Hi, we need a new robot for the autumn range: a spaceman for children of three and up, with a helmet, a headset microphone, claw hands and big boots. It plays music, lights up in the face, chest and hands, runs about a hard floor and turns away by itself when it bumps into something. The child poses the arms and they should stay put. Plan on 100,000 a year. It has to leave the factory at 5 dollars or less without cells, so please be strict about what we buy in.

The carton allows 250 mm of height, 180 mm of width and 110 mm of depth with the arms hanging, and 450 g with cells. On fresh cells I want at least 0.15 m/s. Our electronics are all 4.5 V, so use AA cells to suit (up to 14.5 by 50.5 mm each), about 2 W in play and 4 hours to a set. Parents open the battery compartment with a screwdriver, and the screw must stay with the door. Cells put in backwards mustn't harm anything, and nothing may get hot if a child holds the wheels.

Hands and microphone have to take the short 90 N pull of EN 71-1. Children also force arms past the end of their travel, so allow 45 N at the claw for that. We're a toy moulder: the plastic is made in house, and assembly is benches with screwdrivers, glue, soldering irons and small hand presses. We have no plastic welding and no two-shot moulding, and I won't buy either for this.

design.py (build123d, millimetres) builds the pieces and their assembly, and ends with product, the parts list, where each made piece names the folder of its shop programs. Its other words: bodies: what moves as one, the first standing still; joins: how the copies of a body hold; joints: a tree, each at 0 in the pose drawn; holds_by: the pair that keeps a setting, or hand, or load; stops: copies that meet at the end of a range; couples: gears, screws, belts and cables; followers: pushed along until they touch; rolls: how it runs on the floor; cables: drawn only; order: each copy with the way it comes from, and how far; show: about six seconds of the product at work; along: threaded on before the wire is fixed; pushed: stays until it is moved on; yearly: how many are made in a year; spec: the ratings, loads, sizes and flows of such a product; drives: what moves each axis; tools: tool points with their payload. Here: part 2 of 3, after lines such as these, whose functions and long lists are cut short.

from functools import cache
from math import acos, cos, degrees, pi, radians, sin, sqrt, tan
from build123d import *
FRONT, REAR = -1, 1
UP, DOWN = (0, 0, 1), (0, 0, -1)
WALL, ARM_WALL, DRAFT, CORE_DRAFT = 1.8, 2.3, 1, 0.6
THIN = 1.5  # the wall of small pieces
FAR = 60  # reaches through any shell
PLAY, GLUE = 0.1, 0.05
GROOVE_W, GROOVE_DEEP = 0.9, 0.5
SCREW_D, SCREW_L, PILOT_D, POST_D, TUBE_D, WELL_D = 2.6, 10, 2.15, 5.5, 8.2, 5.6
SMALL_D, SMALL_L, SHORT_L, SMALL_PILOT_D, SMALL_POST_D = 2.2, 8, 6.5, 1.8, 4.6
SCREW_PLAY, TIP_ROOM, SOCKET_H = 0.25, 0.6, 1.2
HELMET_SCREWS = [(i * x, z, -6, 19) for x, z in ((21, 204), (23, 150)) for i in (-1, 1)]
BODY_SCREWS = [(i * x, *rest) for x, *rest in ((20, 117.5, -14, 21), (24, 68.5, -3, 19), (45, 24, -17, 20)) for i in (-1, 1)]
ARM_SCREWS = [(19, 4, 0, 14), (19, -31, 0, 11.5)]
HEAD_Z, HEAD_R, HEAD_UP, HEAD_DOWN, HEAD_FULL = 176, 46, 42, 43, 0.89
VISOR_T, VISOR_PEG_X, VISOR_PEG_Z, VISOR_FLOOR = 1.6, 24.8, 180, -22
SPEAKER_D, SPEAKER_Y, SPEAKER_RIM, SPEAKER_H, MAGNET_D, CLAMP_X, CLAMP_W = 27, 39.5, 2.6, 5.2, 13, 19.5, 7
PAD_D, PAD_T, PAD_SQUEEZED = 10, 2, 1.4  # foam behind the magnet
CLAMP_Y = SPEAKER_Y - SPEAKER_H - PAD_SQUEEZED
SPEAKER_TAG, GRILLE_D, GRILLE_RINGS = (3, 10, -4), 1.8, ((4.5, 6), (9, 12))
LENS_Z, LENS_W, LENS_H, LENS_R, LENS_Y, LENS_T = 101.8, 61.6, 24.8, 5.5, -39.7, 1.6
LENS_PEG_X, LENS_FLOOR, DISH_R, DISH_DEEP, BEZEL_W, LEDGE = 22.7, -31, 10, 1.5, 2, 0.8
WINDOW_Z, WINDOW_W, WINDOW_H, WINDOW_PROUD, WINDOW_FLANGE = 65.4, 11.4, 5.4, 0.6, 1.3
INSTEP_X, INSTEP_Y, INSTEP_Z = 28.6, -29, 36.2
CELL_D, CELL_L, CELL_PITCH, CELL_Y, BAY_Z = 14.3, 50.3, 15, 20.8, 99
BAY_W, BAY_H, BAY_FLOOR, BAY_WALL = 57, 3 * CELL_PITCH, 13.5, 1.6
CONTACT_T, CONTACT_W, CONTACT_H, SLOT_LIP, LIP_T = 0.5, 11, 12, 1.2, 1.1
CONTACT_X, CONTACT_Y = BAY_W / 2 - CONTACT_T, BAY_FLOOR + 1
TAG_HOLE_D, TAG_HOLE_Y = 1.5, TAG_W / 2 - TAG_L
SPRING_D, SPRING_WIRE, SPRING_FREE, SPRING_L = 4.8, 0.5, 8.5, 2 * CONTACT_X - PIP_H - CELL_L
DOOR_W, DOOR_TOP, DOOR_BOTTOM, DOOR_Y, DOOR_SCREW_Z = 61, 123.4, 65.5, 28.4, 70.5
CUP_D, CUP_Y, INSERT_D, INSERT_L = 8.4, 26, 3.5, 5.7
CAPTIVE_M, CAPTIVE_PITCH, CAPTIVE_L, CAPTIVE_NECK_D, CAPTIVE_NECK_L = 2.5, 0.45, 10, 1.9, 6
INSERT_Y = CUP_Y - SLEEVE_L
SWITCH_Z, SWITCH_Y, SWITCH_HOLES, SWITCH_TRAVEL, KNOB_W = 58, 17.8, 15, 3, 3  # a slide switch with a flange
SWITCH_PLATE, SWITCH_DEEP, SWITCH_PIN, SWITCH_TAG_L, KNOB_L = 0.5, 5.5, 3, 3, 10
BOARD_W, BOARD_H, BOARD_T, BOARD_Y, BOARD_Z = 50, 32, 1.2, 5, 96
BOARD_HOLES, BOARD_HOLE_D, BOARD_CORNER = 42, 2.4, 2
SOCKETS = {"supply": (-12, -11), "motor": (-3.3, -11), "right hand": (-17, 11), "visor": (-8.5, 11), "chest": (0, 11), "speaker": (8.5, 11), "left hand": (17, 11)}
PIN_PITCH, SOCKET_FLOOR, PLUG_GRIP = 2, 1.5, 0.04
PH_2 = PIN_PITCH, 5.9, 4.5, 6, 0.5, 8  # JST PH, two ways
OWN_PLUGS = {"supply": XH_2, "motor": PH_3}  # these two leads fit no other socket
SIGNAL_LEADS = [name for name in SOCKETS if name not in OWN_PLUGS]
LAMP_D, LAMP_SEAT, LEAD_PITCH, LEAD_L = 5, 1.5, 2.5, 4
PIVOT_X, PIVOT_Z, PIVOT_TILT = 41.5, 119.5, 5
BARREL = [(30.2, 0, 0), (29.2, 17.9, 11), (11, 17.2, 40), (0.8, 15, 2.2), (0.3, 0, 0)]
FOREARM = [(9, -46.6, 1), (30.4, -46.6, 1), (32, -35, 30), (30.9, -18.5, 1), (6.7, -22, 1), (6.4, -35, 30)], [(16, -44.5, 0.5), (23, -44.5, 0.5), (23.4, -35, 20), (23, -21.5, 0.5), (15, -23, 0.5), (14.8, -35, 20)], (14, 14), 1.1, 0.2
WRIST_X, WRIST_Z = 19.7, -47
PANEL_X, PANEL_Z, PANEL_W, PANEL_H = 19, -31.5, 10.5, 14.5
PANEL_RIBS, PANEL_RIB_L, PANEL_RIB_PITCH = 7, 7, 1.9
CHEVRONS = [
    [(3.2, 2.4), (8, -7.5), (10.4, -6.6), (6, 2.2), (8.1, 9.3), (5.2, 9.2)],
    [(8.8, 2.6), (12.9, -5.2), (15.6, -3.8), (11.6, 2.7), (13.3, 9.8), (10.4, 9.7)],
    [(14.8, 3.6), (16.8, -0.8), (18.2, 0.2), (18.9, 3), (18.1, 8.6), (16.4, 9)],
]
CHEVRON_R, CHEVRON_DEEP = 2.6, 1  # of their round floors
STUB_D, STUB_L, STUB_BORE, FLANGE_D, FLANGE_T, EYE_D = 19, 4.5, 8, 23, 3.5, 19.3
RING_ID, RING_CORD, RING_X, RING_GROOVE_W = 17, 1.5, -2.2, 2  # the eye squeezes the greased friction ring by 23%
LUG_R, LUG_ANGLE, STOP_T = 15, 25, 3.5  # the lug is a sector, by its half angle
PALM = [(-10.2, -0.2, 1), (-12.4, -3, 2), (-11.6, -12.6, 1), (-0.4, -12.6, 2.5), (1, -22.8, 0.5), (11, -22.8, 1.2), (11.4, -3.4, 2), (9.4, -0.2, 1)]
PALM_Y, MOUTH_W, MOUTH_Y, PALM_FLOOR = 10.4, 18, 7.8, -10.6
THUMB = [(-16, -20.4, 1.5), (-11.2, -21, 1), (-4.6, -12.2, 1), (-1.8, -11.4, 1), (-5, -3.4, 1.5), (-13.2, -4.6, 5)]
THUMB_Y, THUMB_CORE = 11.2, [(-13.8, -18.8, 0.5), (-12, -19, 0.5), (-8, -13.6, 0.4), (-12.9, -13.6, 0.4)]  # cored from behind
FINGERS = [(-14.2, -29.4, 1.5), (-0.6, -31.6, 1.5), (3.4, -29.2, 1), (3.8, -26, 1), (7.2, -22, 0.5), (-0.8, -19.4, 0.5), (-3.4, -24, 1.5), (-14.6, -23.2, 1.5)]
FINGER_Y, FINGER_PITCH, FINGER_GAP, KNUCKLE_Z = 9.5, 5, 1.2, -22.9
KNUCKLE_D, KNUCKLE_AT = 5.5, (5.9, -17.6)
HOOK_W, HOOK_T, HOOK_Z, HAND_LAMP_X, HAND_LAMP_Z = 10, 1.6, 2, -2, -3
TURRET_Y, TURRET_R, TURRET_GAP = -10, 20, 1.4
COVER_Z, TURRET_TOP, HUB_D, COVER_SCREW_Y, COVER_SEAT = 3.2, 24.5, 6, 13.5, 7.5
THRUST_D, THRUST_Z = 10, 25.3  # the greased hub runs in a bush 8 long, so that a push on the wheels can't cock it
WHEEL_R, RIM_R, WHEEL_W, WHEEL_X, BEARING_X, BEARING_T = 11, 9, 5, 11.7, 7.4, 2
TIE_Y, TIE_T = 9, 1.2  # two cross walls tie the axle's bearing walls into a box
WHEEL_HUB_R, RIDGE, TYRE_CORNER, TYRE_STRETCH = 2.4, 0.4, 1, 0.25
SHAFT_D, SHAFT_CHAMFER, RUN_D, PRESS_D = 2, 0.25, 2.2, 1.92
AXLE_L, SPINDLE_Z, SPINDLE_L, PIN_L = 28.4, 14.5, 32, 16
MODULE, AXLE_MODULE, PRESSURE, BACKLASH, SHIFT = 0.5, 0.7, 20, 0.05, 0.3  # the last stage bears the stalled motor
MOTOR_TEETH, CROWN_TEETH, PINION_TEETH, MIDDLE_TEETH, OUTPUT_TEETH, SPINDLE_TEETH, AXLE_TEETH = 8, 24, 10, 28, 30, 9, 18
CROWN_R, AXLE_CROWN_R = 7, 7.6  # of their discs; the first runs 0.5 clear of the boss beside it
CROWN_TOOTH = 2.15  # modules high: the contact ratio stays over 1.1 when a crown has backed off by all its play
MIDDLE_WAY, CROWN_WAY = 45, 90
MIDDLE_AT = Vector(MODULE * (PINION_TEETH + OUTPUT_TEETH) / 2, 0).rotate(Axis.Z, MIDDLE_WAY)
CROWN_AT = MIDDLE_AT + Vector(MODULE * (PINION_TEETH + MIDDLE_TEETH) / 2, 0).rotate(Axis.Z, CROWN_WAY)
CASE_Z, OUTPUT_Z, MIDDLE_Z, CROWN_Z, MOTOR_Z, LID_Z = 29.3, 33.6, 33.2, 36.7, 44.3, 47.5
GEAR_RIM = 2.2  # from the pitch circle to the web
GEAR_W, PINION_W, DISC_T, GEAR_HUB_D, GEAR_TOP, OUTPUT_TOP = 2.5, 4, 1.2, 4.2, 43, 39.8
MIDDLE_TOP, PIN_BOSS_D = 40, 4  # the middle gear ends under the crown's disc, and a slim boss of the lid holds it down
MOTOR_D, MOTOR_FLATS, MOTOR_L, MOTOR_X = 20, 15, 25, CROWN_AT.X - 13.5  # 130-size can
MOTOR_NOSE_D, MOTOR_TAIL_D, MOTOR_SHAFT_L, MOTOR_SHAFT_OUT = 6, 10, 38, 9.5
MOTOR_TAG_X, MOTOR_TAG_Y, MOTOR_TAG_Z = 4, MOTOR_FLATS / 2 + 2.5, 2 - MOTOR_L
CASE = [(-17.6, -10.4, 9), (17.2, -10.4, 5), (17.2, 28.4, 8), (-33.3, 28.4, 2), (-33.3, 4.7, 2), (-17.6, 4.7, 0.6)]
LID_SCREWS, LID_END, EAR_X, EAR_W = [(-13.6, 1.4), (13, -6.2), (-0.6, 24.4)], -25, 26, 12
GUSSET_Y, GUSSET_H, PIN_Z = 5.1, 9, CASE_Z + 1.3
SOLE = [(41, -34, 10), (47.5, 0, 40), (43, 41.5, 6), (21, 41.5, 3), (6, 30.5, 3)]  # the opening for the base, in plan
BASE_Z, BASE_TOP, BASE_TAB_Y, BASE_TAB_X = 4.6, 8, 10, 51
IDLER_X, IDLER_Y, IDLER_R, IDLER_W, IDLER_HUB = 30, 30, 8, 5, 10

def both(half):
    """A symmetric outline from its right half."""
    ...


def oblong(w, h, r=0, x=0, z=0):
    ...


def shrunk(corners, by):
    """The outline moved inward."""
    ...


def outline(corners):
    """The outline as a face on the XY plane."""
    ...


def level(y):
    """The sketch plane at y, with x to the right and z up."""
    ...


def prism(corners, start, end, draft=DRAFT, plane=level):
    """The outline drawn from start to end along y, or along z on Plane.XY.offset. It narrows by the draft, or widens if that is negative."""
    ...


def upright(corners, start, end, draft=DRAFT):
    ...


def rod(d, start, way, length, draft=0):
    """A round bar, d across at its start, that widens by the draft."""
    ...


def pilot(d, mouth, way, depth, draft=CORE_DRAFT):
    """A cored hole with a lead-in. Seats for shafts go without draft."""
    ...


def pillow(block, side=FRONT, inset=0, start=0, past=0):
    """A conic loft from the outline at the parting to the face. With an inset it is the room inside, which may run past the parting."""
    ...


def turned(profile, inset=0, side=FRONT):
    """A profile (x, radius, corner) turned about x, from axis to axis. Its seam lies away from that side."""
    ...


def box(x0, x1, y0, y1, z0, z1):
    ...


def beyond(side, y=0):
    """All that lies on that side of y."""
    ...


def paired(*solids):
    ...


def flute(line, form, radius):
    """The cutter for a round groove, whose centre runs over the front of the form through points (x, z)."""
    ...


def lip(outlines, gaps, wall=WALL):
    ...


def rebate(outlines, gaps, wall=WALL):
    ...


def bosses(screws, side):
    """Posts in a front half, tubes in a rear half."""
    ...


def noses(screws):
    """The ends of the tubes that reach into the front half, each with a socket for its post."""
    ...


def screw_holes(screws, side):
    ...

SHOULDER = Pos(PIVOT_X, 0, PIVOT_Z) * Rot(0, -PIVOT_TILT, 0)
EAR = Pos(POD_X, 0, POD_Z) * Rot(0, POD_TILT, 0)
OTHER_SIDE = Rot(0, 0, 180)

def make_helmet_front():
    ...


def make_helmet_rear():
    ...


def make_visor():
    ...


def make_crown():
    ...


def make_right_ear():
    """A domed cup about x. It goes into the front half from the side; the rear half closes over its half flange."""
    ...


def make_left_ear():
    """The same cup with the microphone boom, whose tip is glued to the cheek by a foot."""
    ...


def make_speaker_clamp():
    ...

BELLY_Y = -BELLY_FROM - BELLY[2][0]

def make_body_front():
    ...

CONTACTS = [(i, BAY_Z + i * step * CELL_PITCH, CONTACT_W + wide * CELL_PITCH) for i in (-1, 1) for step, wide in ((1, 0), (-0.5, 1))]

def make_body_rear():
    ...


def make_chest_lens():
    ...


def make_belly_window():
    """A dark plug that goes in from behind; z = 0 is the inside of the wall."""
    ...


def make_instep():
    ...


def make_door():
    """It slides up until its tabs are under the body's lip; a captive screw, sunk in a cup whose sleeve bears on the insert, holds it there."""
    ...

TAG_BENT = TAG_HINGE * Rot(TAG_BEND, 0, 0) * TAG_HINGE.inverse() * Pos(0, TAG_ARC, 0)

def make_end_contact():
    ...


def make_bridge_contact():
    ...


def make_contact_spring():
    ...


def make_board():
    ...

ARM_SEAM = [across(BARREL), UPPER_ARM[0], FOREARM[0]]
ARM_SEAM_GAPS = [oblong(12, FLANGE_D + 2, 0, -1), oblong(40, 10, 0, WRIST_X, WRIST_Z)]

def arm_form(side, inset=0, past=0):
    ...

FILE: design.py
def arm_openings(side):
    """The stub's bore for the wires, and the slot for the hand's hooks."""
    slot = prism(oblong(HOOK_W + 3 * PLAY, 4, 0, WRIST_X, WRIST_Z + 1.8), -side, side * (MOUTH_Y + HOOK_T + PLAY), CORE_DRAFT)
    return [rod(STUB_BORE, (-STUB_L - FLANGE_T - 0.5, 0, 0), (1, 0, 0), STUB_L + FLANGE_T + 2 * ARM_WALL), slot]


def hook_room(side, more=0):
    return prism(oblong(HOOK_W + 1 + 2 * more, 3 + 2 * more, 0, WRIST_X, WRIST_Z + HOOK_Z + 1.2), -2 * side, side * (MOUTH_Y + 2 * HOOK_T + 0.2 + more))


def arm_half(side):
    end, near, far = -STUB_L - FLANGE_T, RING_X + RING_GROOVE_W / 2, RING_X - RING_GROOVE_W / 2
    steps = [(1.5, 0), (1.5, STUB_D), (near + 0.1, STUB_D), (near, RING_ID), (far, RING_ID), (far - 0.1, STUB_D), (-STUB_L, STUB_D), (-STUB_L - 0.2, 2 * LUG_R), (end + 0.35, 2 * LUG_R), (end, STUB_BORE - 1), (end, 0)]
    wedge = [(0, 0, 0), *((k * FAR * tan(radians(LUG_ANGLE)), -FAR, 0) for k in (-1, 1))]
    with BuildPart() as stub:
        add(turned([(x, d / 2, 0) for x, d in steps], 0, side))
        add(rod(FLANGE_D, (-10, 0, 0), (1, 0, 0), 20) + prism(wedge, -10, 10, 0, Plane.YZ.offset), mode=Mode.INTERSECT)
        add(beyond(-side), mode=Mode.SUBTRACT)
    with BuildPart() as room:
        add(arm_form(side, ARM_WALL, 2))
        add(hook_room(side))
        add(bosses(ARM_SCREWS, side), mode=Mode.SUBTRACT)
    with BuildPart() as half:
        add(arm_form(side))
        add(stub.part)
        if side == FRONT:
            add(lip(ARM_SEAM, ARM_SEAM_GAPS, ARM_WALL))
        add(room.part, mode=Mode.SUBTRACT)
        add(arm_openings(side), mode=Mode.SUBTRACT)
    return half.part


def chevron(corners):
    """A recess in the shoulder with two legs, each with a round floor."""
    points = [Vector(corner) for corner in corners]
    apex, *ends = ((points[a] + points[b]) / 2 for a, b in ((0, 3), (1, 2), (4, 5)))
    centres = turned(BARREL, CHEVRON_DEEP - CHEVRON_R)
    with BuildPart() as recess:
        for end in ends:
            add(flute([tuple(apex + (end - apex) * share)[:2] for share in (-0.2, 0.5, 1.25)], centres, CHEVRON_R))
        add(prism([(x, z, 0.3) for x, z in corners], -11, -20, -DRAFT), mode=Mode.INTERSECT)
    return recess.part


@cache
def make_left_arm_front():
    panel, floor = oblong(PANEL_W, PANEL_H, 1.8, PANEL_X, PANEL_Z), GROOVE_DEEP - FOREARM[2][0]
    frame = prism(panel, floor, floor - 1, -35) - prism(shrunk(panel, GROOVE_W / 2), floor + 0.1, floor - 1.1, 35)
    with BuildPart() as arm:
        add(arm_half(FRONT))
        add([*map(chevron, CHEVRONS), frame], mode=Mode.SUBTRACT)
        with BuildSketch(level(-FOREARM[2][0])):  # the grooves between the panel's ribs
            with Locations((PANEL_X, PANEL_Z)):
                with GridLocations(0, PANEL_RIB_PITCH, 1, PANEL_RIBS - 1):
                    Rectangle(PANEL_RIB_L, GROOVE_W)
        extrude(amount=-GROOVE_DEEP, taper=30, mode=Mode.SUBTRACT)
        add(screw_holes(ARM_SCREWS, FRONT), mode=Mode.SUBTRACT)
    return arm.part


@cache
def make_left_arm_rear():
    with BuildPart() as arm:
        add(arm_half(REAR))
        add(noses(ARM_SCREWS))
        add(rebate(ARM_SEAM, ARM_SEAM_GAPS, ARM_WALL), mode=Mode.SUBTRACT)
        add(screw_holes(ARM_SCREWS, REAR), mode=Mode.SUBTRACT)
    return arm.part


def make_right_arm_front():
    with BuildPart() as arm:
        add(make_left_arm_front())
        mirror(about=Plane.YZ, mode=Mode.REPLACE)
    return arm.part


def make_right_arm_rear():
    with BuildPart() as arm:
        add(make_left_arm_rear())
        mirror(about=Plane.YZ, mode=Mode.REPLACE)
    return arm.part


MOUTH = oblong(MOUTH_W, 2 * MOUTH_Y, 3.5)


def finger_gaps():
    return [upright(oblong(30, FINGER_GAP, 0, -5, k * FINGER_PITCH), KNUCKLE_Z, KNUCKLE_Z - 12, -CORE_DRAFT) for k in (-1, 0, 1)]


@cache
def make_left_hand():
    """A hollow claw with the thumb in front and a lamp seat in the palm."""
    with BuildPart() as room:
        add(upright(MOUTH, 4, KNUCKLE_Z + 2.4, CORE_DRAFT))
        add(upright(oblong(MOUTH_W, 3 * MOUTH_Y, 0, 2.8 - MOUTH_W / 2), PALM_FLOOR, -FAR, -CORE_DRAFT), mode=Mode.SUBTRACT)
        add(rod(LAMP_D + 2.4, (HAND_LAMP_X, 0, HAND_LAMP_Z), (0, 0, -1), 12, CORE_DRAFT), mode=Mode.SUBTRACT)
        add(pilot(LAMP_D + 2 * PLAY, (HAND_LAMP_X, 0, HAND_LAMP_Z), (0, 0, -1), 7.8, 0))
    with BuildPart() as hand:
        for corners, depth, edge in ((PALM, PALM_Y, 0.9), (FINGERS, FINGER_Y, 0.7)):
            add(pillow((corners, shrunk(corners, edge), (depth, depth), 6, 0.3)))
        add(rod(KNUCKLE_D, (KNUCKLE_AT[0], 0.2 - PALM_Y, KNUCKLE_AT[1]), (0, -1, 0), 0.7, -30))
        with BuildSketch(Plane.YZ):  # the hook that the wrist closes on
            Polygon((-MOUTH_Y + 1, -1), (-MOUTH_Y + 1, HOOK_Z + HOOK_T), (-MOUTH_Y - 2 * HOOK_T, HOOK_Z + HOOK_T), (-MOUTH_Y - 2 * HOOK_T, HOOK_Z), (-MOUTH_Y - HOOK_T, HOOK_Z), (-MOUTH_Y - HOOK_T, -1), align=None)
        extrude(amount=HOOK_W / 2, both=True)
        mirror(about=Plane.XZ)
        add(pillow((THUMB, shrunk(THUMB, 0.9), (THUMB_Y, 0), 5, 0.3)))
        add(room.part, mode=Mode.SUBTRACT)
        add([prism(THUMB_CORE, 0.1, 2.4 - THUMB_Y), *finger_gaps()], mode=Mode.SUBTRACT)
    return hand.part


def make_right_hand():
    with BuildPart() as hand:
        add(make_left_hand())
        mirror(about=Plane.YZ, mode=Mode.REPLACE)
    return hand.part


# ---------------------------------------------------------------- drive


def half_tooth(teeth, r, module):
    """Half the angle that a spur tooth takes at radius r. Pinions are shifted out, wheels in."""
    shift, pressure = SHIFT if teeth <= PINION_TEETH else -SHIFT, radians(PRESSURE)
    roll = acos(min(module * teeth / 2 * cos(pressure) / r, 1))
    return (pi / 2 + 2 * shift * tan(pressure) - BACKLASH / module) / teeth + tan(pressure) - pressure - tan(roll) + roll


def spur(teeth, module=MODULE):
    """An involute wheel's outline, with a tooth on +x."""
    shift, addendum = (SHIFT, 0.9) if teeth <= PINION_TEETH else (-SHIFT, 1)
    root, tip = module * (teeth / 2 + shift - 1.25), module * (teeth / 2 + shift + addendum)
    start = max(module * teeth / 2 * cos(radians(PRESSURE)), root + 0.1)

    def point(k, r, hand):
        return Vector(r, 0).rotate(Axis.Z, 360 * k / teeth + hand * degrees(half_tooth(teeth, max(r, start), module)))

    edges = []
    for k in range(teeth):
        for hand in (-1, 1):
            edges += [Edge.make_line(point(k, root, hand), point(k, start, hand)), Edge.make_three_point_arc(*(point(k, r, hand) for r in (start, (2 * start + tip) / 3, tip)))]
        edges += [Edge.make_line(point(k, tip, -1), point(k, tip, 1)), Edge.make_line(point(k, root, 1), point(k + 1, root, -1))]
    return Face(Wire(edges))


def crown_reach(pinion, module=MODULE):
    """From the pinion's axis to the foot of the crown's teeth."""
    return module * (pinion / 2 + SHIFT + 1.2)


def crown_wheel(teeth, pinion, radius, module=MODULE, disc=DISC_T):
    """A disc under z = 0 with face teeth on it; at each radius a tooth is the rack that suits the pinion there."""
    inner, height = module * teeth / 2, CROWN_TOOTH * module
    sections = []
    for r in (inner, radius - PLAY):
        pitch = r * pinion / teeth
        slope = tan(acos(module * pinion / 2 * cos(radians(PRESSURE)) / pitch))
        middle = pi * r / teeth - pitch * half_tooth(pinion, pitch, module) - BACKLASH
        foot, top = (middle + (crown_reach(pinion, module) - z - pitch) * slope for z in (0, height))
        foot, top = min(foot, 0.85 * pi * r / teeth), max(top, 0.1)
        sections.append(Wire.make_polygon([(r, -foot, 0), (r, foot, 0), (r, top, height), (r, -top, height)]))
    tooth = Solid.make_loft(sections, ruled=True)
    with BuildPart() as wheel:
        Cylinder(radius, disc, align=(Align.CENTER, Align.CENTER, Align.MAX))
        with PolarLocations(0, teeth):
            add(tooth)
    return wheel.part


def bore(d, z0, z1):
    """A through hole with a lead-in at its lower end."""
    return pilot(d, (0, 0, z0), UP, z1 - z0, 0)


def pressed_pinion(teeth, width, module=MODULE):
    """It goes on a knurl, whose crests cut into the bore."""
    with BuildPart() as pinion:
        extrude(spur(teeth, module), amount=width)
        add(rod(PRESS_D, (0, 0, 0), UP, width) + rod(PRESS_D + 0.3, (0, 0, 0), UP, 0.4, -30), mode=Mode.SUBTRACT)
    return pinion.part


def make_motor_pinion():
    return pressed_pinion(MOTOR_TEETH, PINION_W + 1)


def make_spindle_pinion():
    return pressed_pinion(SPINDLE_TEETH, PINION_W + 0.5, AXLE_MODULE)


CROWN_FACE = MOTOR_Z - crown_reach(MOTOR_TEETH) - CROWN_Z


def make_crown_gear():
    with BuildPart() as gear:
        extrude(spur(PINION_TEETH), amount=CROWN_FACE - DISC_T)
        with Locations((0, 0, CROWN_FACE)):
            add(crown_wheel(CROWN_TEETH, MOTOR_TEETH, CROWN_R))
        add(rod(GEAR_HUB_D, (0, 0, CROWN_FACE), UP, GEAR_TOP - CROWN_Z - CROWN_FACE))
        add(bore(RUN_D, 0, GEAR_TOP - CROWN_Z), mode=Mode.SUBTRACT)
    return gear.part


def web_recess(teeth, top):
    """Cores a wheel out from above, down to its web."""
    return rod(MODULE * teeth - 2 * GEAR_RIM, (0, 0, top), DOWN, GEAR_W / 2, -5)


def make_middle_gear():
    with BuildPart() as gear:
        extrude(spur(PINION_TEETH), amount=PINION_W)
        extrude(Pos(0, 0, PINION_W) * spur(MIDDLE_TEETH), amount=GEAR_W)
        add(web_recess(MIDDLE_TEETH, PINION_W + GEAR_W), mode=Mode.SUBTRACT)
        add(rod(GEAR_HUB_D, (0, 0, PINION_W + 1), UP, MIDDLE_TOP - MIDDLE_Z - PINION_W - 1, -CORE_DRAFT))
        add(bore(RUN_D, 0, MIDDLE_TOP - MIDDLE_Z), mode=Mode.SUBTRACT)
    return gear.part


def make_output_gear():
    with BuildPart() as gear:
        extrude(spur(OUTPUT_TEETH), amount=GEAR_W + 0.5)
        add(web_recess(OUTPUT_TEETH, GEAR_W + 0.5), mode=Mode.SUBTRACT)
        add(rod(GEAR_HUB_D + 0.2, (0, 0, 1), UP, OUTPUT_TOP - OUTPUT_Z - 1, -CORE_DRAFT))
        add(bore(PRESS_D, 0, OUTPUT_TOP - OUTPUT_Z), mode=Mode.SUBTRACT)
    return gear.part


AXLE_CROWN_X = -crown_reach(SPINDLE_TEETH, AXLE_MODULE)
AXLE_CROWN_HUB = BEARING_X - BEARING_T / 2 - PLAY + AXLE_CROWN_X  # the teeth's thrust holds it against the bearing wall


def make_axle_crown():
    with BuildPart() as gear:
        add(crown_wheel(AXLE_TEETH, SPINDLE_TEETH, AXLE_CROWN_R, AXLE_MODULE, THIN))
        add([rod(GEAR_HUB_D + 0.4, (0, 0, 0), DOWN, AXLE_CROWN_HUB, -CORE_DRAFT), rod(GEAR_HUB_D + 0.4, (0, 0, 0), UP, 2.5, -CORE_DRAFT)])
        add(bore(PRESS_D, -AXLE_CROWN_HUB, 2.5), mode=Mode.SUBTRACT)
    return gear.part


def shaft(length):
    with BuildPart() as wire:
        Cylinder(SHAFT_D / 2, length, align=(Align.CENTER, Align.CENTER, Align.MIN))
        chamfer(wire.edges().filter_by(GeomType.CIRCLE), SHAFT_CHAMFER)
    return wire.part


def make_spindle():
    """Knurled under the pinion and the output gear."""
    return shaft(SPINDLE_L)


def make_axle():
    """Knurled under the wheels and the crown gear."""
    return shaft(AXLE_L)


def wheel(radius, width, hub_from, hub_to, bore_d, ridge=0):
    """Rim, web and hub about z, with the parting in the middle."""
    half, hub, rim, slope = width / 2, WHEEL_HUB_R, radius - 1.3, 0.06
    with BuildPart() as part:
        with BuildSketch(Plane.XZ):
            lower = [(0, hub_from), (hub - slope, hub_from), (hub, -0.7), (rim, -0.7), (rim + slope, -half), (radius - slope, -half)]
            upper = [(radius - slope, half), (rim + slope, half), (rim, 0.7), (hub, 0.7), (hub - slope, hub_to), (0, hub_to)]
            tread = [(radius, -0.9), (radius + ridge, -0.4), (radius + ridge, 0.4), (radius, 0.9)] if ridge else [(radius, 0)]
            Polygon(*lower, *tread, *upper, align=None)
        revolve(axis=Axis.Z)
        add(bore(bore_d, hub_from, hub_to), mode=Mode.SUBTRACT)
    return part.part


WHEEL_HUB = WHEEL_X - BEARING_X - BEARING_T / 2 - 2 * PLAY


def make_drive_wheel():
    return wheel(RIM_R, WHEEL_W, -WHEEL_HUB, WHEEL_W / 2, PRESS_D, RIDGE)


def make_idler():
    return wheel(IDLER_R, IDLER_W, -IDLER_HUB / 2, IDLER_HUB / 2, RUN_D)


def make_tyre():
    half, seat = WHEEL_W / 2, RIM_R - TYRE_STRETCH
    with BuildPart() as tyre:
        with BuildSketch(Plane.XZ):
            inside = [(seat, half, 0), (seat, 0.9, 0), (seat + RIDGE, 0.4, 0), (seat + RIDGE, -0.4, 0), (seat, -0.9, 0), (seat, -half, 0)]
            add(outline([*inside, (WHEEL_R, -half, TYRE_CORNER), (WHEEL_R, half, TYRE_CORNER)]))
        revolve(axis=Axis.Z)
    return tyre.part


SKIRT_Z = COVER_Z + THIN
HUB_BOTTOM = SPINDLE_Z + PINION_W + 0.5 + 2 * PLAY


def make_turret():
    """A drum that hangs under the gearbox by its hub and carries the axle in two slotted walls of a box."""
    ceiling, lower = TURRET_TOP - THIN, WHEEL_R - 2.5
    outside, inside = (oblong(2 * BEARING_X + i * BEARING_T, 2 * TIE_Y + i * TIE_T, 0.5) for i in (1, -1))
    with BuildPart() as turret:
        add(rod(2 * TURRET_R, (0, 0, SKIRT_Z), UP, TURRET_TOP - SKIRT_Z, -CORE_DRAFT))
        fillet(turret.edges().filter_by(GeomType.CIRCLE).sort_by(Axis.Z)[-1], 1.5)
        add(rod(2 * (TURRET_R - THIN + 0.1), (0, 0, SKIRT_Z), UP, ceiling - SKIRT_Z, -CORE_DRAFT), mode=Mode.SUBTRACT)
        add(rod(THRUST_D + 1, (0, 0, TURRET_TOP), UP, THRUST_Z - TURRET_TOP - PLAY / 2))  # thrust collar
        add([rod(HUB_D, (0, 0, ceiling), UP, OUTPUT_Z - 2 * PLAY - ceiling, -CORE_DRAFT), rod(HUB_D - 1, (0, 0, HUB_BOTTOM), UP, ceiling - HUB_BOTTOM, DRAFT)])
        add(upright(outside, lower, ceiling + 0.5, -CORE_DRAFT) - upright(inside, lower, ceiling + 0.5, CORE_DRAFT))
        with BuildSketch(Plane.YZ):
            with Locations((0, WHEEL_R - 5)):
                SlotCenterToCenter(10, RUN_D, rotation=90)
        extrude(amount=BEARING_X + 2, both=True, mode=Mode.SUBTRACT)
        for y in (-COVER_SCREW_Y, COVER_SCREW_Y):
            add(rod(SMALL_POST_D, (0, y, COVER_SEAT), UP, ceiling - COVER_SEAT, CORE_DRAFT))
            add(pilot(SMALL_PILOT_D, (0, y, COVER_SEAT), UP, ceiling - COVER_SEAT), mode=Mode.SUBTRACT)
        add(pilot(RUN_D, (0, 0, HUB_BOTTOM), UP, OUTPUT_Z - HUB_BOTTOM, -CORE_DRAFT), mode=Mode.SUBTRACT)
    return turret.part


def cover_wells():
    return [rod(SMALL_POST_D + 0.3, (0, y, COVER_SEAT - THIN), DOWN, 4, DRAFT) for y in (-COVER_SCREW_Y, COVER_SCREW_Y)]


def crown_room(more=0):
    """The room that the axle's crown gear turns in, with 0.5 to spare."""
    spare = 0.5 + more
    return rod(2 * (AXLE_CROWN_R + spare), (AXLE_CROWN_X - THIN - spare, 0, WHEEL_R), (1, 0, 0), THIN + CROWN_TOOTH * AXLE_MODULE + 2 * spare)


def make_turret_cover():
    with BuildPart() as cover:
        add(rod(2 * TURRET_R, (0, 0, SKIRT_Z), DOWN, THIN, -15))
        add(crown_room(1) & box(-FAR, FAR, -FAR, FAR, 0, SKIRT_Z))
        add(crown_room(), mode=Mode.SUBTRACT)
        with BuildSketch(Plane.XY.offset(SKIRT_Z)):  # locates in the drum
            Circle(TURRET_R - THIN)
            Circle(TURRET_R - THIN - 1.1, mode=Mode.SUBTRACT)
            Rectangle(2 * TURRET_R, 2 * WHEEL_R + 1, mode=Mode.SUBTRACT)
        extrude(amount=1.2)
        # Two fingers close the slots under the axle
        add(paired(upright(oblong(BEARING_T - 4 * PLAY, RUN_D - 2 * PLAY, 0, BEARING_X), SKIRT_Z, WHEEL_R - RUN_D / 2, CORE_DRAFT)))
        for y in (-COVER_SCREW_Y, COVER_SCREW_Y):
            add(rod(SMALL_POST_D + 3.2, (0, y, COVER_SEAT), DOWN, COVER_SEAT - SKIRT_Z, DRAFT))
            add(rod(SMALL_D + SCREW_PLAY, (0, y, 0), UP, COVER_SEAT), mode=Mode.SUBTRACT)
        add(cover_wells(), mode=Mode.SUBTRACT)
        with BuildSketch(Plane.XY.offset(SKIRT_Z)):
            with GridLocations(2 * WHEEL_X, 0, 2, 1):
                RectangleRounded(WHEEL_W + 1.2, 20, 1)
        extrude(amount=-THIN, mode=Mode.SUBTRACT)
    return cover.part


def make_gearbox_case():
    floor, y = CASE_Z + THIN, CROWN_AT.Y
    gable = prism(both([(EAR_X - 1, CASE_Z, 0), (EAR_X - 1, floor, 0), (EAR_X - 1 - GUSSET_H, floor + GUSSET_H, 0)]), -EAR_W, EAR_W, 0)
    with BuildPart() as room:
        add(upright(shrunk(CASE, THIN + 0.1), floor, LID_Z + 1, -CORE_DRAFT))
        add([rod(POST_D, (*at, LID_Z), DOWN, LID_Z - CASE_Z, CORE_DRAFT) for at in LID_SCREWS], mode=Mode.SUBTRACT)
        add([rod(d, (at.X, at.Y, top), DOWN, 9, DRAFT) for d, at, top in ((HUB_D + 3, Vector(), OUTPUT_Z - 0.4), (4.6, MIDDLE_AT, MIDDLE_Z - PLAY), (4.6, CROWN_AT, CROWN_Z - PLAY))], mode=Mode.SUBTRACT)
        # The motor lies on two ribs, with its bearings in slots of a third and of the end wall
        for x in (MOTOR_X - 5, MOTOR_X - MOTOR_L + 5):
            add(upright(oblong(1.2, MOTOR_D + 2, 0, x, y), MOTOR_Z - MOTOR_FLATS / 2, CASE_Z, -CORE_DRAFT), mode=Mode.SUBTRACT)
        add(upright(oblong(1.2, MOTOR_D, 0, MOTOR_X + 0.75, y + 2), LID_Z, CASE_Z, -0.5), mode=Mode.SUBTRACT)
    with BuildPart() as case:
        add(upright(CASE, LID_Z, CASE_Z, -CORE_DRAFT))
        with BuildSketch(Plane.XY.offset(CASE_Z)):
            SlotCenterToCenter(2 * EAR_X, EAR_W)
        extrude(amount=THIN)
        for x, i, length in ((0, -1, 2 * EAR_X), (EAR_X / 2, 1, EAR_X)):  # gussets; the motor's wall stands for the fourth
            add(upright(oblong(length, 1.2, 0, x, i * GUSSET_Y), CASE_Z, floor + GUSSET_H, CORE_DRAFT) & gable)
        add(rod(THRUST_D, (0, 0, THRUST_Z), UP, CASE_Z - THRUST_Z, DRAFT))
        add(room.part, mode=Mode.SUBTRACT)
        for x, d in ((MOTOR_X - 1, MOTOR_NOSE_D), (MOTOR_X - MOTOR_L - 2.5, MOTOR_TAIL_D)):
            with BuildSketch(Plane.YZ.offset(x)):
                with Locations((y, MOTOR_Z + 5)):
                    SlotCenterToCenter(10, d + 3 * PLAY, rotation=90)
            extrude(amount=2.7, mode=Mode.SUBTRACT)
        add([pilot(PILOT_D, (*at, LID_Z), DOWN, SCREW_L) for at in LID_SCREWS], mode=Mode.SUBTRACT)
        add([rod(POST_D - 2.2, (*at, CASE_Z), UP, LID_Z - CASE_Z - SCREW_L - THIN, -DRAFT) for at in LID_SCREWS], mode=Mode.SUBTRACT)
        add([pilot(SHAFT_D + PLAY / 2, (at.X, at.Y, top - PLAY), DOWN, top - PLAY - PIN_Z, 0) for at, top in ((MIDDLE_AT, MIDDLE_Z), (CROWN_AT, CROWN_Z))], mode=Mode.SUBTRACT)
        add([pilot(HUB_D + 1.5 * PLAY, (0, 0, THRUST_Z), UP, OUTPUT_Z - THRUST_Z), *paired(rod(SCREW_D + SCREW_PLAY, (EAR_X, 0, CASE_Z), UP, THIN))], mode=Mode.SUBTRACT)
    return case.part


HOOD = oblong(MOTOR_X - LID_END + 1, MOTOR_D + 2 * PLAY, 0, (MOTOR_X + LID_END - 1) / 2 + PLAY, CROWN_AT.Y)
HOOD_TOP = MOTOR_Z + MOTOR_FLATS / 2


def make_gearbox_lid():
    seats = [(Vector(), OUTPUT_TOP + 0.3, GEAR_HUB_D + 0.2, RUN_D), *((at, top + 2 * PLAY, PIN_BOSS_D, SHAFT_D + PLAY / 2) for at, top in ((MIDDLE_AT, MIDDLE_TOP), (CROWN_AT, GEAR_TOP)))]
    with BuildPart() as lid:
        add(upright(CASE, LID_Z, LID_Z + THIN))
        add(upright(shrunk(HOOD, -THIN), LID_Z + 1, HOOD_TOP + THIN))
        add(upright(HOOD, HOOD_TOP, LID_Z - 1, -DRAFT), mode=Mode.SUBTRACT)
        split(bisect_by=Plane.YZ.offset(LID_END))  # the motor's tags stay in the open
        for at, bottom, boss, d in seats:
            add(rod(boss, (at.X, at.Y, bottom), UP, LID_Z - bottom, CORE_DRAFT))
            add(pilot(d, (at.X, at.Y, bottom), UP, LID_Z - bottom - 0.6, 0), mode=Mode.SUBTRACT)
        add([rod(SCREW_D + SCREW_PLAY, (*at, LID_Z), UP, THIN) for at in LID_SCREWS], mode=Mode.SUBTRACT)
    return lid.part

def make_base():
    """A shallow tray that closes the soles; its four tabs slide under the body's shelves."""
    floor = BASE_Z + THIN
    with BuildPart() as base:
        add(upright(both(SOLE), BASE_TOP, BASE_Z))
        with BuildSketch(Plane.XY.offset(BASE_TOP)):
            with GridLocations(2 * BASE_TAB_X - 6, 2 * BASE_TAB_Y, 2, 2):
                RectangleRounded(6, 9, 1)
        extrude(amount=-THIN)
        add(upright(shrunk(both(SOLE), THIN), BASE_TOP, floor), mode=Mode.SUBTRACT)
        add(rod(2 * (TURRET_R + TURRET_GAP + THIN + 0.3), (0, TURRET_Y, BASE_TOP), DOWN, BASE_TOP - floor))
        add(paired(rod(POST_D, (EAR_X, TURRET_Y, CASE_Z), DOWN, CASE_Z - floor, CORE_DRAFT)))
        add(paired(upright(oblong(1.2, 14, 0.5, EAR_X, TURRET_Y), CASE_Z - 6, floor, -CORE_DRAFT)))
        add(paired(pilot(PILOT_D, (EAR_X, TURRET_Y, CASE_Z), DOWN, SCREW_L), rod(POST_D - 2.2, (EAR_X, TURRET_Y, BASE_Z), UP, CASE_Z - BASE_Z - SCREW_L - THIN, -DRAFT)), mode=Mode.SUBTRACT)
        add(rod(2 * (TURRET_R + TURRET_GAP), (0, TURRET_Y, BASE_TOP), DOWN, 5, DRAFT), mode=Mode.SUBTRACT)
        # Each idler's pin lies in a cradle, under the wheel arch of the rear body
        add(paired(upright(oblong(PIN_L + 2.8, 5, 0.6, IDLER_X, IDLER_Y), IDLER_R + SHAFT_D / 2, floor, -DRAFT)))
        add(paired(upright(oblong(PIN_L + 2 * PLAY, SHAFT_D + PLAY / 2, 0, IDLER_X, IDLER_Y), IDLER_R - SHAFT_D / 2, IDLER_R + 2, 0)), mode=Mode.SUBTRACT)
        add(paired(upright(oblong(IDLER_HUB + 4 * PLAY, 7, 0, IDLER_X, IDLER_Y), BASE_Z, IDLER_R + 2, -DRAFT)), mode=Mode.SUBTRACT)
        add(paired(upright(oblong(IDLER_W + 1.6, 2 * IDLER_R + 1, 1, IDLER_X, IDLER_Y), BASE_Z, IDLER_R + 2, -DRAFT)), mode=Mode.SUBTRACT)
    return base.part


# ---------------------------------------------------------------- bought parts


def spun(*profile):
    """Points (radius, z) turned about z."""
    with BuildPart() as part:
        with BuildSketch(Plane.XZ):
            Polygon(*profile, align=None)
        revolve(axis=Axis.Z)
    return part.part


def pan_head_screw(d, head, shank):
    """The shank is given as points (radius, z), from its tip up."""
    high = 0.83 * d
    with BuildPart() as screw:
        add(spun(*shank, (head, 0), (head, 0.55 * high), (0.64 * d, high), (0, high)))
        with BuildSketch(Plane.XY.offset(high)):
            for angle in (0, 90):
                Rectangle(d, 0.22 * d, rotation=angle)
        extrude(amount=-0.45 * d, mode=Mode.SUBTRACT)
    return screw.part


def tapping_screw(d, length):
    return pan_head_screw(d, 0.95 * d, [(0, -length), (0.1 * d, -length), (d / 2, 0.8 * d - length), (d / 2, 0)])


def make_screw():
    return tapping_screw(SCREW_D, SCREW_L)


def make_small_screw():
    return tapping_screw(SMALL_D, SMALL_L)


def make_switch_screw():
    return tapping_screw(SMALL_D, SHORT_L)


def make_door_screw():
    r, neck = CAPTIVE_M / 2, CAPTIVE_NECK_D / 2
    return pan_head_screw(CAPTIVE_M, CAPTIVE_M, [(0, -CAPTIVE_L), (neck, -CAPTIVE_L), (r, 0.3 - CAPTIVE_L), (r, -CAPTIVE_NECK_L), (neck, -CAPTIVE_NECK_L), (neck, 0)])


def make_insert():
    return spun((CAPTIVE_M / 2, -INSERT_L), (INSERT_D / 2, -INSERT_L), (INSERT_D / 2, 0), (CAPTIVE_M / 2, 0))


def make_speaker_pad():
    return spun((0, 0), (PAD_D / 2, 0), (PAD_D / 2, PAD_T), (0, PAD_T))


def make_pin():
    return spun((0, 0), (0.8, 0), (1, 0.2), (1, PIN_L - 0.2), (0.8, PIN_L), (0, PIN_L))


def make_cell():
    r = CELL_D / 2
    return spun((0, 0), (r - 0.4, 0), (r, 0.5), (r, 48.6), (r - 0.4, 49.1), (2.55, 49.1), (2.55, CELL_L), (0, CELL_L))


def make_lamp():
    with BuildPart() as lamp:
        with BuildSketch(Plane.XZ):
            add(outline([(0, 0, 0), (2.9, 0, 0), (2.9, 1, 0), (LAMP_D / 2, 1, 0), (LAMP_D / 2, 8.6, 2.4), (0, 8.6, 0)]))
        revolve(axis=Axis.Z)
        with BuildSketch():
            with GridLocations(LEAD_PITCH, 0, 2, 1):
                Rectangle(0.5, 0.5)
        extrude(amount=-LEAD_L)
    return lamp.part


def make_friction_ring():
    with BuildPart() as rubber:
        Torus((RING_ID + RING_CORD) / 2, RING_CORD / 2)
    return rubber.part


def make_speaker():
    """The cone looks along +z, with its rim on z = 0."""
    r, (x, y, z) = SPEAKER_D / 2, SPEAKER_TAG
    with BuildPart() as speaker:
        add(spun((0, -1.2), (r - 1.5, -0.4), (r - 1.5, 0), (r, 0), (r, -SPEAKER_RIM), (MAGNET_D / 2, -SPEAKER_RIM - 0.6), (MAGNET_D / 2, -SPEAKER_H), (0, -SPEAKER_H)))
        add(paired(rod(2, (x, y, z), UP, 2)))
    return speaker.part


def make_motor():
    """The can, with its front face on z = 0 and its tags toward +y."""
    with BuildPart() as motor:
        with BuildSketch():
            Circle(MOTOR_D / 2)
            Rectangle(MOTOR_D, MOTOR_FLATS, mode=Mode.INTERSECT)
        extrude(amount=-MOTOR_L)
        add([rod(MOTOR_NOSE_D, (0, 0, 0), UP, 1.6), rod(MOTOR_TAIL_D, (0, 0, -MOTOR_L), DOWN, 2)])
        add(paired(box(MOTOR_TAG_X - 0.2, MOTOR_TAG_X + 0.2, MOTOR_FLATS / 2, MOTOR_TAG_Y, MOTOR_TAG_Z - 1, MOTOR_TAG_Z + 1)))
        add(rod(SHAFT_D + 0.06, (0, 0, 1.6), DOWN, MOTOR_SHAFT_L), mode=Mode.SUBTRACT)
    return motor.part


def make_motor_shaft():
    """Bought with its end knurled."""
    tail = MOTOR_SHAFT_OUT - MOTOR_SHAFT_L
    return spun((0, tail), (SHAFT_D / 2, tail), (SHAFT_D / 2, MOTOR_SHAFT_OUT), (0, MOTOR_SHAFT_OUT))


def make_capacitor():
    """A ceramic disc whose leads lie against the motor's tags."""
    with BuildPart() as capacitor:
        add(rod(5, (0, 2.2, -1), UP, 2))
        add(rod(0.5, (0.2 - MOTOR_TAG_X, 0.2, 0), (1, 0, 0), 2 * MOTOR_TAG_X - 0.4))
    return capacitor.part


def make_switch():
    """The plate's face is on z = 0, the body and its tags under it."""
    with BuildPart() as switch:
        with BuildSketch():
            Rectangle(SWITCH_HOLES + 4.6, 5.8)
            with GridLocations(SWITCH_HOLES, 0, 2, 1):
                Circle((SMALL_D + 0.1) / 2, mode=Mode.SUBTRACT)
        extrude(amount=-SWITCH_PLATE)
        with BuildSketch():
            Rectangle(10.4, 5.8)
        extrude(amount=-SWITCH_DEEP)
        with BuildSketch(Plane.XY.offset(-SWITCH_DEEP)):
            with GridLocations(SWITCH_PIN, 0, 3, 1):
                Rectangle(0.4, 1.6)
        extrude(amount=-SWITCH_TAG_L)
        add(box(-KNOB_W / 2 - SWITCH_TRAVEL / 2, KNOB_W / 2 + SWITCH_TRAVEL / 2, -KNOB_W / 2 - 0.05, KNOB_W / 2 + 0.05, -3.05, 0), mode=Mode.SUBTRACT)
    return switch.part


def make_switch_knob():
    with BuildPart() as knob:
        with BuildSketch(Plane.XY.offset(-3)):
            Rectangle(KNOB_W, KNOB_W)
        extrude(amount=KNOB_L + 3)
    return knob.part


def make_socket(size=PH_2):
    _, width, depth, height, wall, _ = size
    with BuildPart() as socket:
        with BuildSketch():
            Rectangle(width, depth)
        extrude(amount=height)
        with BuildSketch(Plane.XY.offset(SOCKET_FLOOR)):
            Rectangle(width - 2 * wall, depth - 2 * wall)
            Rectangle(1.6, depth / 2, align=(Align.CENTER, Align.MIN))  # keyway
        extrude(amount=height, mode=Mode.SUBTRACT)
    return socket.part


def make_plug(size=PH_2):
    _, width, depth, _, wall, top = size
    with BuildPart() as plug:
        with BuildSketch(Plane.XY.offset(SOCKET_FLOOR)):
            Rectangle(width - 2 * wall + PLUG_GRIP, depth - 2 * wall + PLUG_GRIP)
            Rectangle(1.4, depth / 2, align=(Align.CENTER, Align.MIN))
        extrude(amount=top - SOCKET_FLOOR)
    return plug.part


def make_supply_socket():
    return make_socket(OWN_PLUGS["supply"])


def make_supply_plug():
    return make_plug(OWN_PLUGS["supply"])


def make_motor_socket():
    return make_socket(OWN_PLUGS["motor"])


def make_motor_plug():
    return make_plug(OWN_PLUGS["motor"])


# ---------------------------------------------------------------- assembly

FACING_FRONT, FACING_REAR = Rot(90, 0, 0), Rot(-90, 0, 0)
DRIVE = Pos(0, TURRET_Y, 0)
AXLE = DRIVE * Pos(0, 0, WHEEL_R)
MOTOR = DRIVE * Pos(MOTOR_X, CROWN_AT.Y, MOTOR_Z) * Rot(0, 90, 0) * Rot(0, 0, 90)
BOARD = Pos(0, BOARD_Y, BOARD_Z) * FACING_FRONT
SWITCH = Pos(0, SWITCH_Y, SWITCH_Z) * FACING_REAR
LEFT_ARM, RIGHT_ARM = SHOULDER, Pos(-PIVOT_X, 0, PIVOT_Z) * Rot(0, PIVOT_TILT, 0)
HANDS = [arm * Pos(WRIST_X, 0, WRIST_Z) for arm in (LEFT_ARM, RIGHT_ARM * OTHER_SIDE)]
LAMPS = {
    "visor": Pos(0, VISOR_FLOOR + WALL + LAMP_SEAT + 1, VISOR_PEG_Z) * FACING_FRONT,
    "chest": Pos(0, LENS_FLOOR + WALL + LAMP_SEAT + 1, LENS_Z) * FACING_FRONT,
    **{name: hand * Pos(HAND_LAMP_X, 0, HAND_LAMP_Z + 1) * Rot(180, 0, 0) for name, hand in zip(("left hand", "right hand"), HANDS)},
}
SPEAKER = Pos(0, SPEAKER_Y, HEAD_Z) * FACING_REAR
CELLS = [(i, BAY_Z + k * CELL_PITCH) for i, k in ((1, -1), (-1, 0), (1, 1))]  # the side of the minus end, and the height


def meshed(angle, teeth, other_teeth, way):
    """The angle at which a wheel's gap meets its neighbour's tooth."""
    return way + 180 + 180 / other_teeth - (angle - way) * teeth / other_teeth


MIDDLE_ANGLE = meshed(0, PINION_TEETH, MIDDLE_TEETH, CROWN_WAY + 180)
OUTPUT_ANGLE = meshed(MIDDLE_ANGLE, PINION_TEETH, OUTPUT_TEETH, MIDDLE_WAY + 180)


def contact_place(i, z):
    return Pos(i * BAY_W / 2, CONTACT_Y, z) * Rot(0, -90 * i, 0)


def socket_place(name):
    return BOARD * Pos(*SOCKETS[name], BOARD_T)


if __name__ == "__main__":
    screw, small_screw, switch_screw = make_screw(), make_small_screw(), make_switch_screw()
    pin, lamp, cell = make_pin(), make_lamp(), make_cell()
    instep, friction_ring, socket, plug = make_instep(), make_friction_ring(), make_socket(), make_plug()
    end_contact, bridge_contact, spring = make_end_contact(), make_bridge_contact(), make_contact_spring()
    drive_wheel, tyre, idler = make_drive_wheel(), make_tyre(), make_idler()
    assembly = Compound(children=[
        make_body_rear(),  # Body rear-1
        make_body_front(),  # Body front-1
        make_chest_lens(),  # Chest lens-1
        Pos(0, BELLY_Y + WALL, WINDOW_Z) * FACING_FRONT * make_belly_window(),  # Belly window-1
        *[Pos(i * INSTEP_X, INSTEP_Y, INSTEP_Z) * instep for i in (-1, 1)],  # Instep
        make_door(),  # Battery door-1
        make_helmet_front(),  # Helmet front-1
        make_helmet_rear(),  # Helmet rear-1
        make_visor(),  # Visor-1
        make_crown(),  # Crown-1
        EAR * make_left_ear(),  # Left ear-1
        OTHER_SIDE * EAR * Rot(180, 0, 0) * make_right_ear(),  # Right ear-1
        SPEAKER * make_speaker(),  # Speaker-1
        Pos(0, SPEAKER_Y - SPEAKER_H, HEAD_Z) * FACING_FRONT * make_speaker_pad(),  # Speaker pad-1
        Pos(0, CLAMP_Y, HEAD_Z) * FACING_FRONT * make_speaker_clamp(),  # Speaker clamp-1
        LEFT_ARM * make_left_arm_front(),  # Left arm front-1
        LEFT_ARM * make_left_arm_rear(),  # Left arm rear-1
        RIGHT_ARM * make_right_arm_front(),  # Right arm front-1
        RIGHT_ARM * make_right_arm_rear(),  # Right arm rear-1
        HANDS[0] * make_left_hand(),  # Left hand-1
        HANDS[1] * OTHER_SIDE * make_right_hand(),  # Right hand-1
        *[arm * Pos(RING_X, 0, 0) * Rot(0, 90, 0) * friction_ring for arm in (LEFT_ARM, RIGHT_ARM * OTHER_SIDE)],  # Friction ring
        *[place * lamp for place in LAMPS.values()],  # Lamp
        *[contact_place(i, z) * end_contact for i, z, width in CONTACTS if width == CONTACT_W],  # End contact
        *[contact_place(i, z) * bridge_contact for i, z, width in CONTACTS if width > CONTACT_W],  # Bridge contact
        *[Pos(i * CONTACT_X, CELL_Y, z) * Rot(0, -90 * i, 0) * spring for i, z in CELLS],  # Contact spring
        *[Pos(i * (CONTACT_X - SPRING_L), CELL_Y, z) * Rot(0, -90 * i, 0) * cell for i, z in CELLS],  # Cell
        SWITCH * make_switch(),  # Switch-1
        SWITCH * Pos(-SWITCH_TRAVEL / 2, 0, 0) * make_switch_knob(),  # Switch knob-1
        BOARD * make_board(),  # Board-1
        *[socket_place(name) * socket for name in SIGNAL_LEADS],  # Socket
        *[socket_place(name) * plug for name in SIGNAL_LEADS],  # Plug
        socket_place("supply") * make_supply_socket(),  # Supply socket-1
        socket_place("supply") * make_supply_plug(),  # Supply plug-1
        socket_place("motor") * make_motor_socket(),  # Motor socket-1
        socket_place("motor") * make_motor_plug(),  # Motor plug-1
        make_base(),  # Base-1
        *[Pos(i * IDLER_X, IDLER_Y, IDLER_R) * Rot(0, 90, 0) * idler for i in (-1, 1)],  # Idler
        *[Pos(i * IDLER_X - PIN_L / 2, IDLER_Y, IDLER_R) * Rot(0, 90, 0) * pin for i in (-1, 1)],  # Pin
        *[DRIVE * Pos(at.X, at.Y, PIN_Z) * pin for at in (MIDDLE_AT, CROWN_AT)],  # Pin
        DRIVE * make_gearbox_case(),  # Gearbox case-1
        DRIVE * make_gearbox_lid(),  # Gearbox lid-1
        MOTOR * make_motor(),  # Motor-1
        MOTOR * make_motor_shaft(),  # Motor shaft-1
        MOTOR * Pos(0, MOTOR_TAG_Y - 0.8, MOTOR_TAG_Z) * make_capacitor(),  # Capacitor-1
        MOTOR * Pos(0, 0, 4.5) * Rot(0, 0, 180 / MOTOR_TEETH) * make_motor_pinion(),  # Motor pinion-1
        DRIVE * Pos(CROWN_AT.X, CROWN_AT.Y, CROWN_Z) * make_crown_gear(),  # Crown gear-1
        DRIVE * Pos(MIDDLE_AT.X, MIDDLE_AT.Y, MIDDLE_Z) * Rot(0, 0, MIDDLE_ANGLE) * make_middle_gear(),  # Middle gear-1
        DRIVE * Pos(0, 0, OUTPUT_Z) * Rot(0, 0, OUTPUT_ANGLE) * make_output_gear(),  # Output gear-1
        DRIVE * Pos(0, 0, SPINDLE_Z) * make_spindle(),  # Spindle-1
        DRIVE * Pos(0, 0, SPINDLE_Z) * make_spindle_pinion(),  # Spindle pinion-1
        DRIVE * make_turret(),  # Turret-1
        DRIVE * make_turret_cover(),  # Turret cover-1
        AXLE * Pos(-AXLE_L / 2, 0, 0) * Rot(0, 90, 0) * make_axle(),  # Axle-1
        AXLE * Pos(AXLE_CROWN_X, 0, 0) * Rot(0, 90, 0) * make_axle_crown(),  # Axle crown-1
        *[AXLE * Pos(i * WHEEL_X, 0, 0) * Rot(0, 90 * i, 0) * drive_wheel for i in (-1, 1)],  # Drive wheel
        *[AXLE * Pos(i * WHEEL_X, 0, 0) * Rot(0, 90 * i, 0) * tyre for i in (-1, 1)],  # Tyre
        *[Pos(x, y + WALL, z) * FACING_REAR * screw for x, z, y, _ in BODY_SCREWS],  # Body screw
        *[Pos(x, y + WALL, z) * FACING_REAR * screw for x, z, y, _ in HELMET_SCREWS],  # Helmet screw
        *[arm * Pos(x, y + WALL, z) * FACING_REAR * screw for arm, i in ((LEFT_ARM, 1), (RIGHT_ARM, -1)) for x, z, y, _ in [(i * x, *rest) for x, *rest in ARM_SCREWS]],  # Arm screw
        *[DRIVE * Pos(*at, LID_Z + THIN) * screw for at in LID_SCREWS],  # Gearbox screw
        *[DRIVE * Pos(i * EAR_X, 0, CASE_Z + THIN) * screw for i in (-1, 1)],  # Gearbox screw
        Pos(0, INSERT_Y, DOOR_SCREW_Z) * FACING_REAR * make_insert(),  # Insert-1
        Pos(0, CUP_Y + THIN, DOOR_SCREW_Z) * FACING_REAR * make_door_screw(),  # Door screw-1
        *[Pos(i * x, y + WALL, z) * FACING_REAR * small_screw for x, y, z in ((VISOR_PEG_X, VISOR_FLOOR, VISOR_PEG_Z), (LENS_PEG_X, LENS_FLOOR, LENS_Z)) for i in (-1, 1)],  # Lens screw
        *[Pos(i * CLAMP_X, CLAMP_Y - WALL, HEAD_Z) * FACING_FRONT * small_screw for i in (-1, 1)],  # Clamp screw
        *[BOARD * Pos(i * BOARD_HOLES / 2, 0, BOARD_T) * small_screw for i in (-1, 1)],  # Board screw
        *[Pos(i * SWITCH_HOLES / 2, SWITCH_Y - SWITCH_PLATE, SWITCH_Z) * FACING_FRONT * switch_screw for i in (-1, 1)],  # Switch screw
        *[DRIVE * Pos(0, i * COVER_SCREW_Y, COVER_SEAT - THIN) * Rot(180, 0, 0) * small_screw for i in (-1, 1)],  # Turret screw
    ])


def made(name, material, finish, **more):
    return {name: {"folder": name.lower().replace(" ", "_"), "material": material, "finish": finish, **more}}


def copies(name, *numbers):
    return [f"{name}-{k}" for k in numbers]


def put(names, way=None, travel=40):
    return {"put": [names] if isinstance(names, str) else names, **({"from": way, "travel": travel} if way else {})}


def hinge(name, on, at, axis, **more):
    return {"name": name, "type": "hinge", "on": on, "moves": name, "at": list(at), "axis": list(axis), **more}


def point(place, *at):
    return list((place * Pos(*at)).position)


def wire(colour, d, *stops):
    # A wire through points of the body, or through (body, point)
    bodies, points = zip(*(stop if isinstance(stop[0], str) else ("body", stop) for stop in stops))
    legs = [(Vector(end) - Vector(start)).normalized() for start, end in zip(points, points[1:])]
    ways = [legs[0], *((a + b).normalized() for a, b in zip(legs, legs[1:])), legs[-1]]
    return {"d": d, "finish": f"{colour} plastic", "through": [[body, list(at), list(way)] for body, at, way in zip(bodies, points, ways)]}


def from_plug(name, k):
    """Out of a plug: k is -1 for the plus pin, 1 for the minus pin."""
    span, *_, top = OWN_PLUGS.get(name, PH_2)
    return [point(socket_place(name), k * span / 2, 0, top + out) for out in (0, 2)]


def to_lamp(name, k):
    return [point(LAMPS[name], k * LEAD_PITCH / 2, 0, -LEAD_L - out) for out in (2, 0)]


def hand_wire(side, arm, i, k):
    """Through the shoulder's bore, on its axis, and down the inner side of the arm."""
    name, body = f"{side.lower()} hand", f"{side.lower()} shoulder"
    chest = [(i * 20 + k, -10 + i * k, 107), (i * 26.5, -8 + i * k, 110), (i * 28.5, -3 + i * k * 0.7, 115), point(arm, -9, k * 0.6, 0)]
    inside = [point(arm, x, k * 0.6, z) for x, z in ((-4, 0), (3, 0), (9.5, -3), (12, -12), (12, -32), (15, -38.5))]
    return [*from_plug(name, k), *chest, *((body, at) for at in inside + to_lamp(name, i * k))]


def contact_tag(i):
    hole = point(contact_place(i, BAY_Z + i * CELL_PITCH) * TAG_BENT, 0, TAG_HOLE_Y, CONTACT_T)
    return [hole, list(Vector(hole) + (0, -3, 0))]


def switch_tag(k):
    return [point(SWITCH, k * SWITCH_PIN, 0, -SWITCH_DEEP - SWITCH_TAG_L - out) for out in (0, 2)]


POLES = ("red", -1), ("black", 1)
WHITE, BLACK = "#f4f4f8 plastic", "#26262a plastic"
BLUE, DEEP_BLUE = "#0f72e6 translucent plastic", "#0c5cd8 translucent plastic"
AHEAD, BEHIND, LEFT, RIGHT = (0, -1, 0), (0, 1, 0), (1, 0, 0), (-1, 0, 0)
MOTOR_NAME = "DC motor, 130 size, knurled shaft, 3-6 V, 8000 rpm at 0.3 A"
SWITCH_NAME = f"slide switch 1P2T, 1.5 A 24 V DC, flange holes {SWITCH_HOLES} apart, knob of {KNOB_L} mm"
MOTOR_RPM, MOTOR_RATED, MOTOR_STALL, GEARS_KEEP = 8000, 0.0008, 0.003, 0.7  # N m, and the share of it that three stages pass on
ARMS = [("Left", LEFT_ARM, 1), ("Right", RIGHT_ARM * OTHER_SIDE, 2)]
SOCKET_COPIES = ["Supply socket-1", "Motor socket-1", *copies("Socket", *range(1, len(SIGNAL_LEADS) + 1))]
PLUG_COPIES = ["Supply plug-1", "Motor plug-1", *copies("Plug", *range(1, len(SIGNAL_LEADS) + 1))]

product = {
    "name": "Bump-and-go toy robot with lights and music",
    "yearly": 100000,
    "pieces": {
        **{k: v for name in ("Body rear", "Body front", "Battery door", "Helmet front", "Helmet rear", "Speaker clamp", "Left arm front", "Left arm rear", "Right arm front", "Right arm rear", "Base", "Turret cover") for k, v in made(name, "ABS", WHITE).items()},
        **{k: v for name in ("Visor", "Chest lens", "Left ear", "Right ear") for k, v in made(name, "ABS", BLUE).items()},
        **{k: v for name in ("Left hand", "Right hand") for k, v in made(name, "ABS", DEEP_BLUE).items()},
        **{k: v for name in ("Crown", "Instep", "Belly window", "Gearbox case") for k, v in made(name, "ABS", BLACK).items()},
        **{k: v for name in ("Motor pinion", "Crown gear", "Middle gear", "Output gear", "Spindle pinion", "Axle crown") for k, v in made(name, "acetal (POM)", "#ece6d2 plastic").items()},
        **made("Turret", "acetal (POM)", WHITE),
        **made("Gearbox lid", "acetal (POM)", BLACK),
        **made("Drive wheel", "PP", WHITE),
        **made("Idler", "PP", BLACK),
        **made("Tyre", "TPE", "black rubber"),
        **made("Spindle", "cold-heading steel C10C", "nickel"),
        **made("Axle", "cold-heading steel C10C", "nickel"),
        **made("End contact", "steel DC01", "nickel", set=True),
        **made("Bridge contact", "steel DC01", "nickel", set=True),
        **made("Contact spring", "spring steel", "nickel"),
        **made("Board", "FR4", "green"),
        "Motor": {"bought": MOTOR_NAME, "finish": "zinc steel", "material": "steel", "grams": 16},
        "Motor shaft": {"bought": MOTOR_NAME, "finish": "steel", "material": "steel", "grams": 0.95},
        "Capacitor": {"bought": "ceramic disc capacitor 100 nF 50 V", "finish": "#d8813a plastic", "material": "ceramic", "grams": 0.2},
        "Speaker": {"bought": "speaker 27 mm, 32 ohm, 0.5 W", "finish": "zinc steel", "material": "steel", "grams": 5},
        "Speaker pad": {"bought": f"self-adhesive foam pad {PAD_D} x {PAD_T}", "finish": "black rubber", "material": "foam", "grams": 0.02},
        "Switch": {"bought": SWITCH_NAME, "finish": "zinc steel", "material": "steel", "grams": 1},
        "Switch knob": {"bought": SWITCH_NAME, "finish": BLACK, "material": "PA6", "grams": 0.2},
        "Socket": {"bought": "JST PH socket B2B-PH-K, 2 pins, 2 A", "finish": "#ece6d2 plastic", "material": "PA6", "grams": 0.15},
        "Plug": {"bought": "JST PH plug PHR-2 with crimped contacts, 2 A", "finish": WHITE, "material": "PA6", "grams": 0.1},
        "Supply socket": {"bought": "JST XH socket B2B-XH-A, 2 pins, 3 A", "finish": "#ece6d2 plastic", "material": "PA6", "grams": 0.25},
        "Supply plug": {"bought": "JST XH plug XHP-2 with crimped contacts, 3 A", "finish": WHITE, "material": "PA6", "grams": 0.2},
        "Motor socket": {"bought": "JST PH socket B3B-PH-K, 3 pins, 2 A", "finish": "#ece6d2 plastic", "material": "PA6", "grams": 0.2},
        "Motor plug": {"bought": "JST PH plug PHR-3 with crimped contacts in the outer ways, 2 A", "finish": WHITE, "material": "PA6", "grams": 0.15},
        "Lamp": {"bought": "LED 5", "finish": "clear"},
        "Cell": {"bought": "CELL AA"},
        "Pin": {"bought": f"ISO2338 {SHAFT_D}x{PIN_L}"},
        "Friction ring": {"bought": f"ORING {RING_ID}x{RING_CORD}"},
        **{f"{name} screw": {"bought": f"TAPPING {SCREW_D}x{SCREW_L}"} for name in ("Body", "Helmet", "Arm", "Gearbox")},
        **{f"{name} screw": {"bought": f"TAPPING {SMALL_D}x{SMALL_L}"} for name in ("Lens", "Clamp", "Board", "Turret")},
        "Switch screw": {"bought": f"TAPPING {SMALL_D}x{SHORT_L}"},
        "Door screw": {"bought": f"captive pan head screw M{CAPTIVE_M} x {CAPTIVE_L}", "finish": "zinc steel", "material": "steel", "grams": 0.5, "threads": [{"male": True, "d": CAPTIVE_M, "pitch": CAPTIVE_PITCH, "from": [0, 0, -CAPTIVE_NECK_L], "to": [0, 0, -CAPTIVE_L]}]},
        "Insert": {"bought": f"INSERT M{CAPTIVE_M}x{INSERT_L}"},
    },
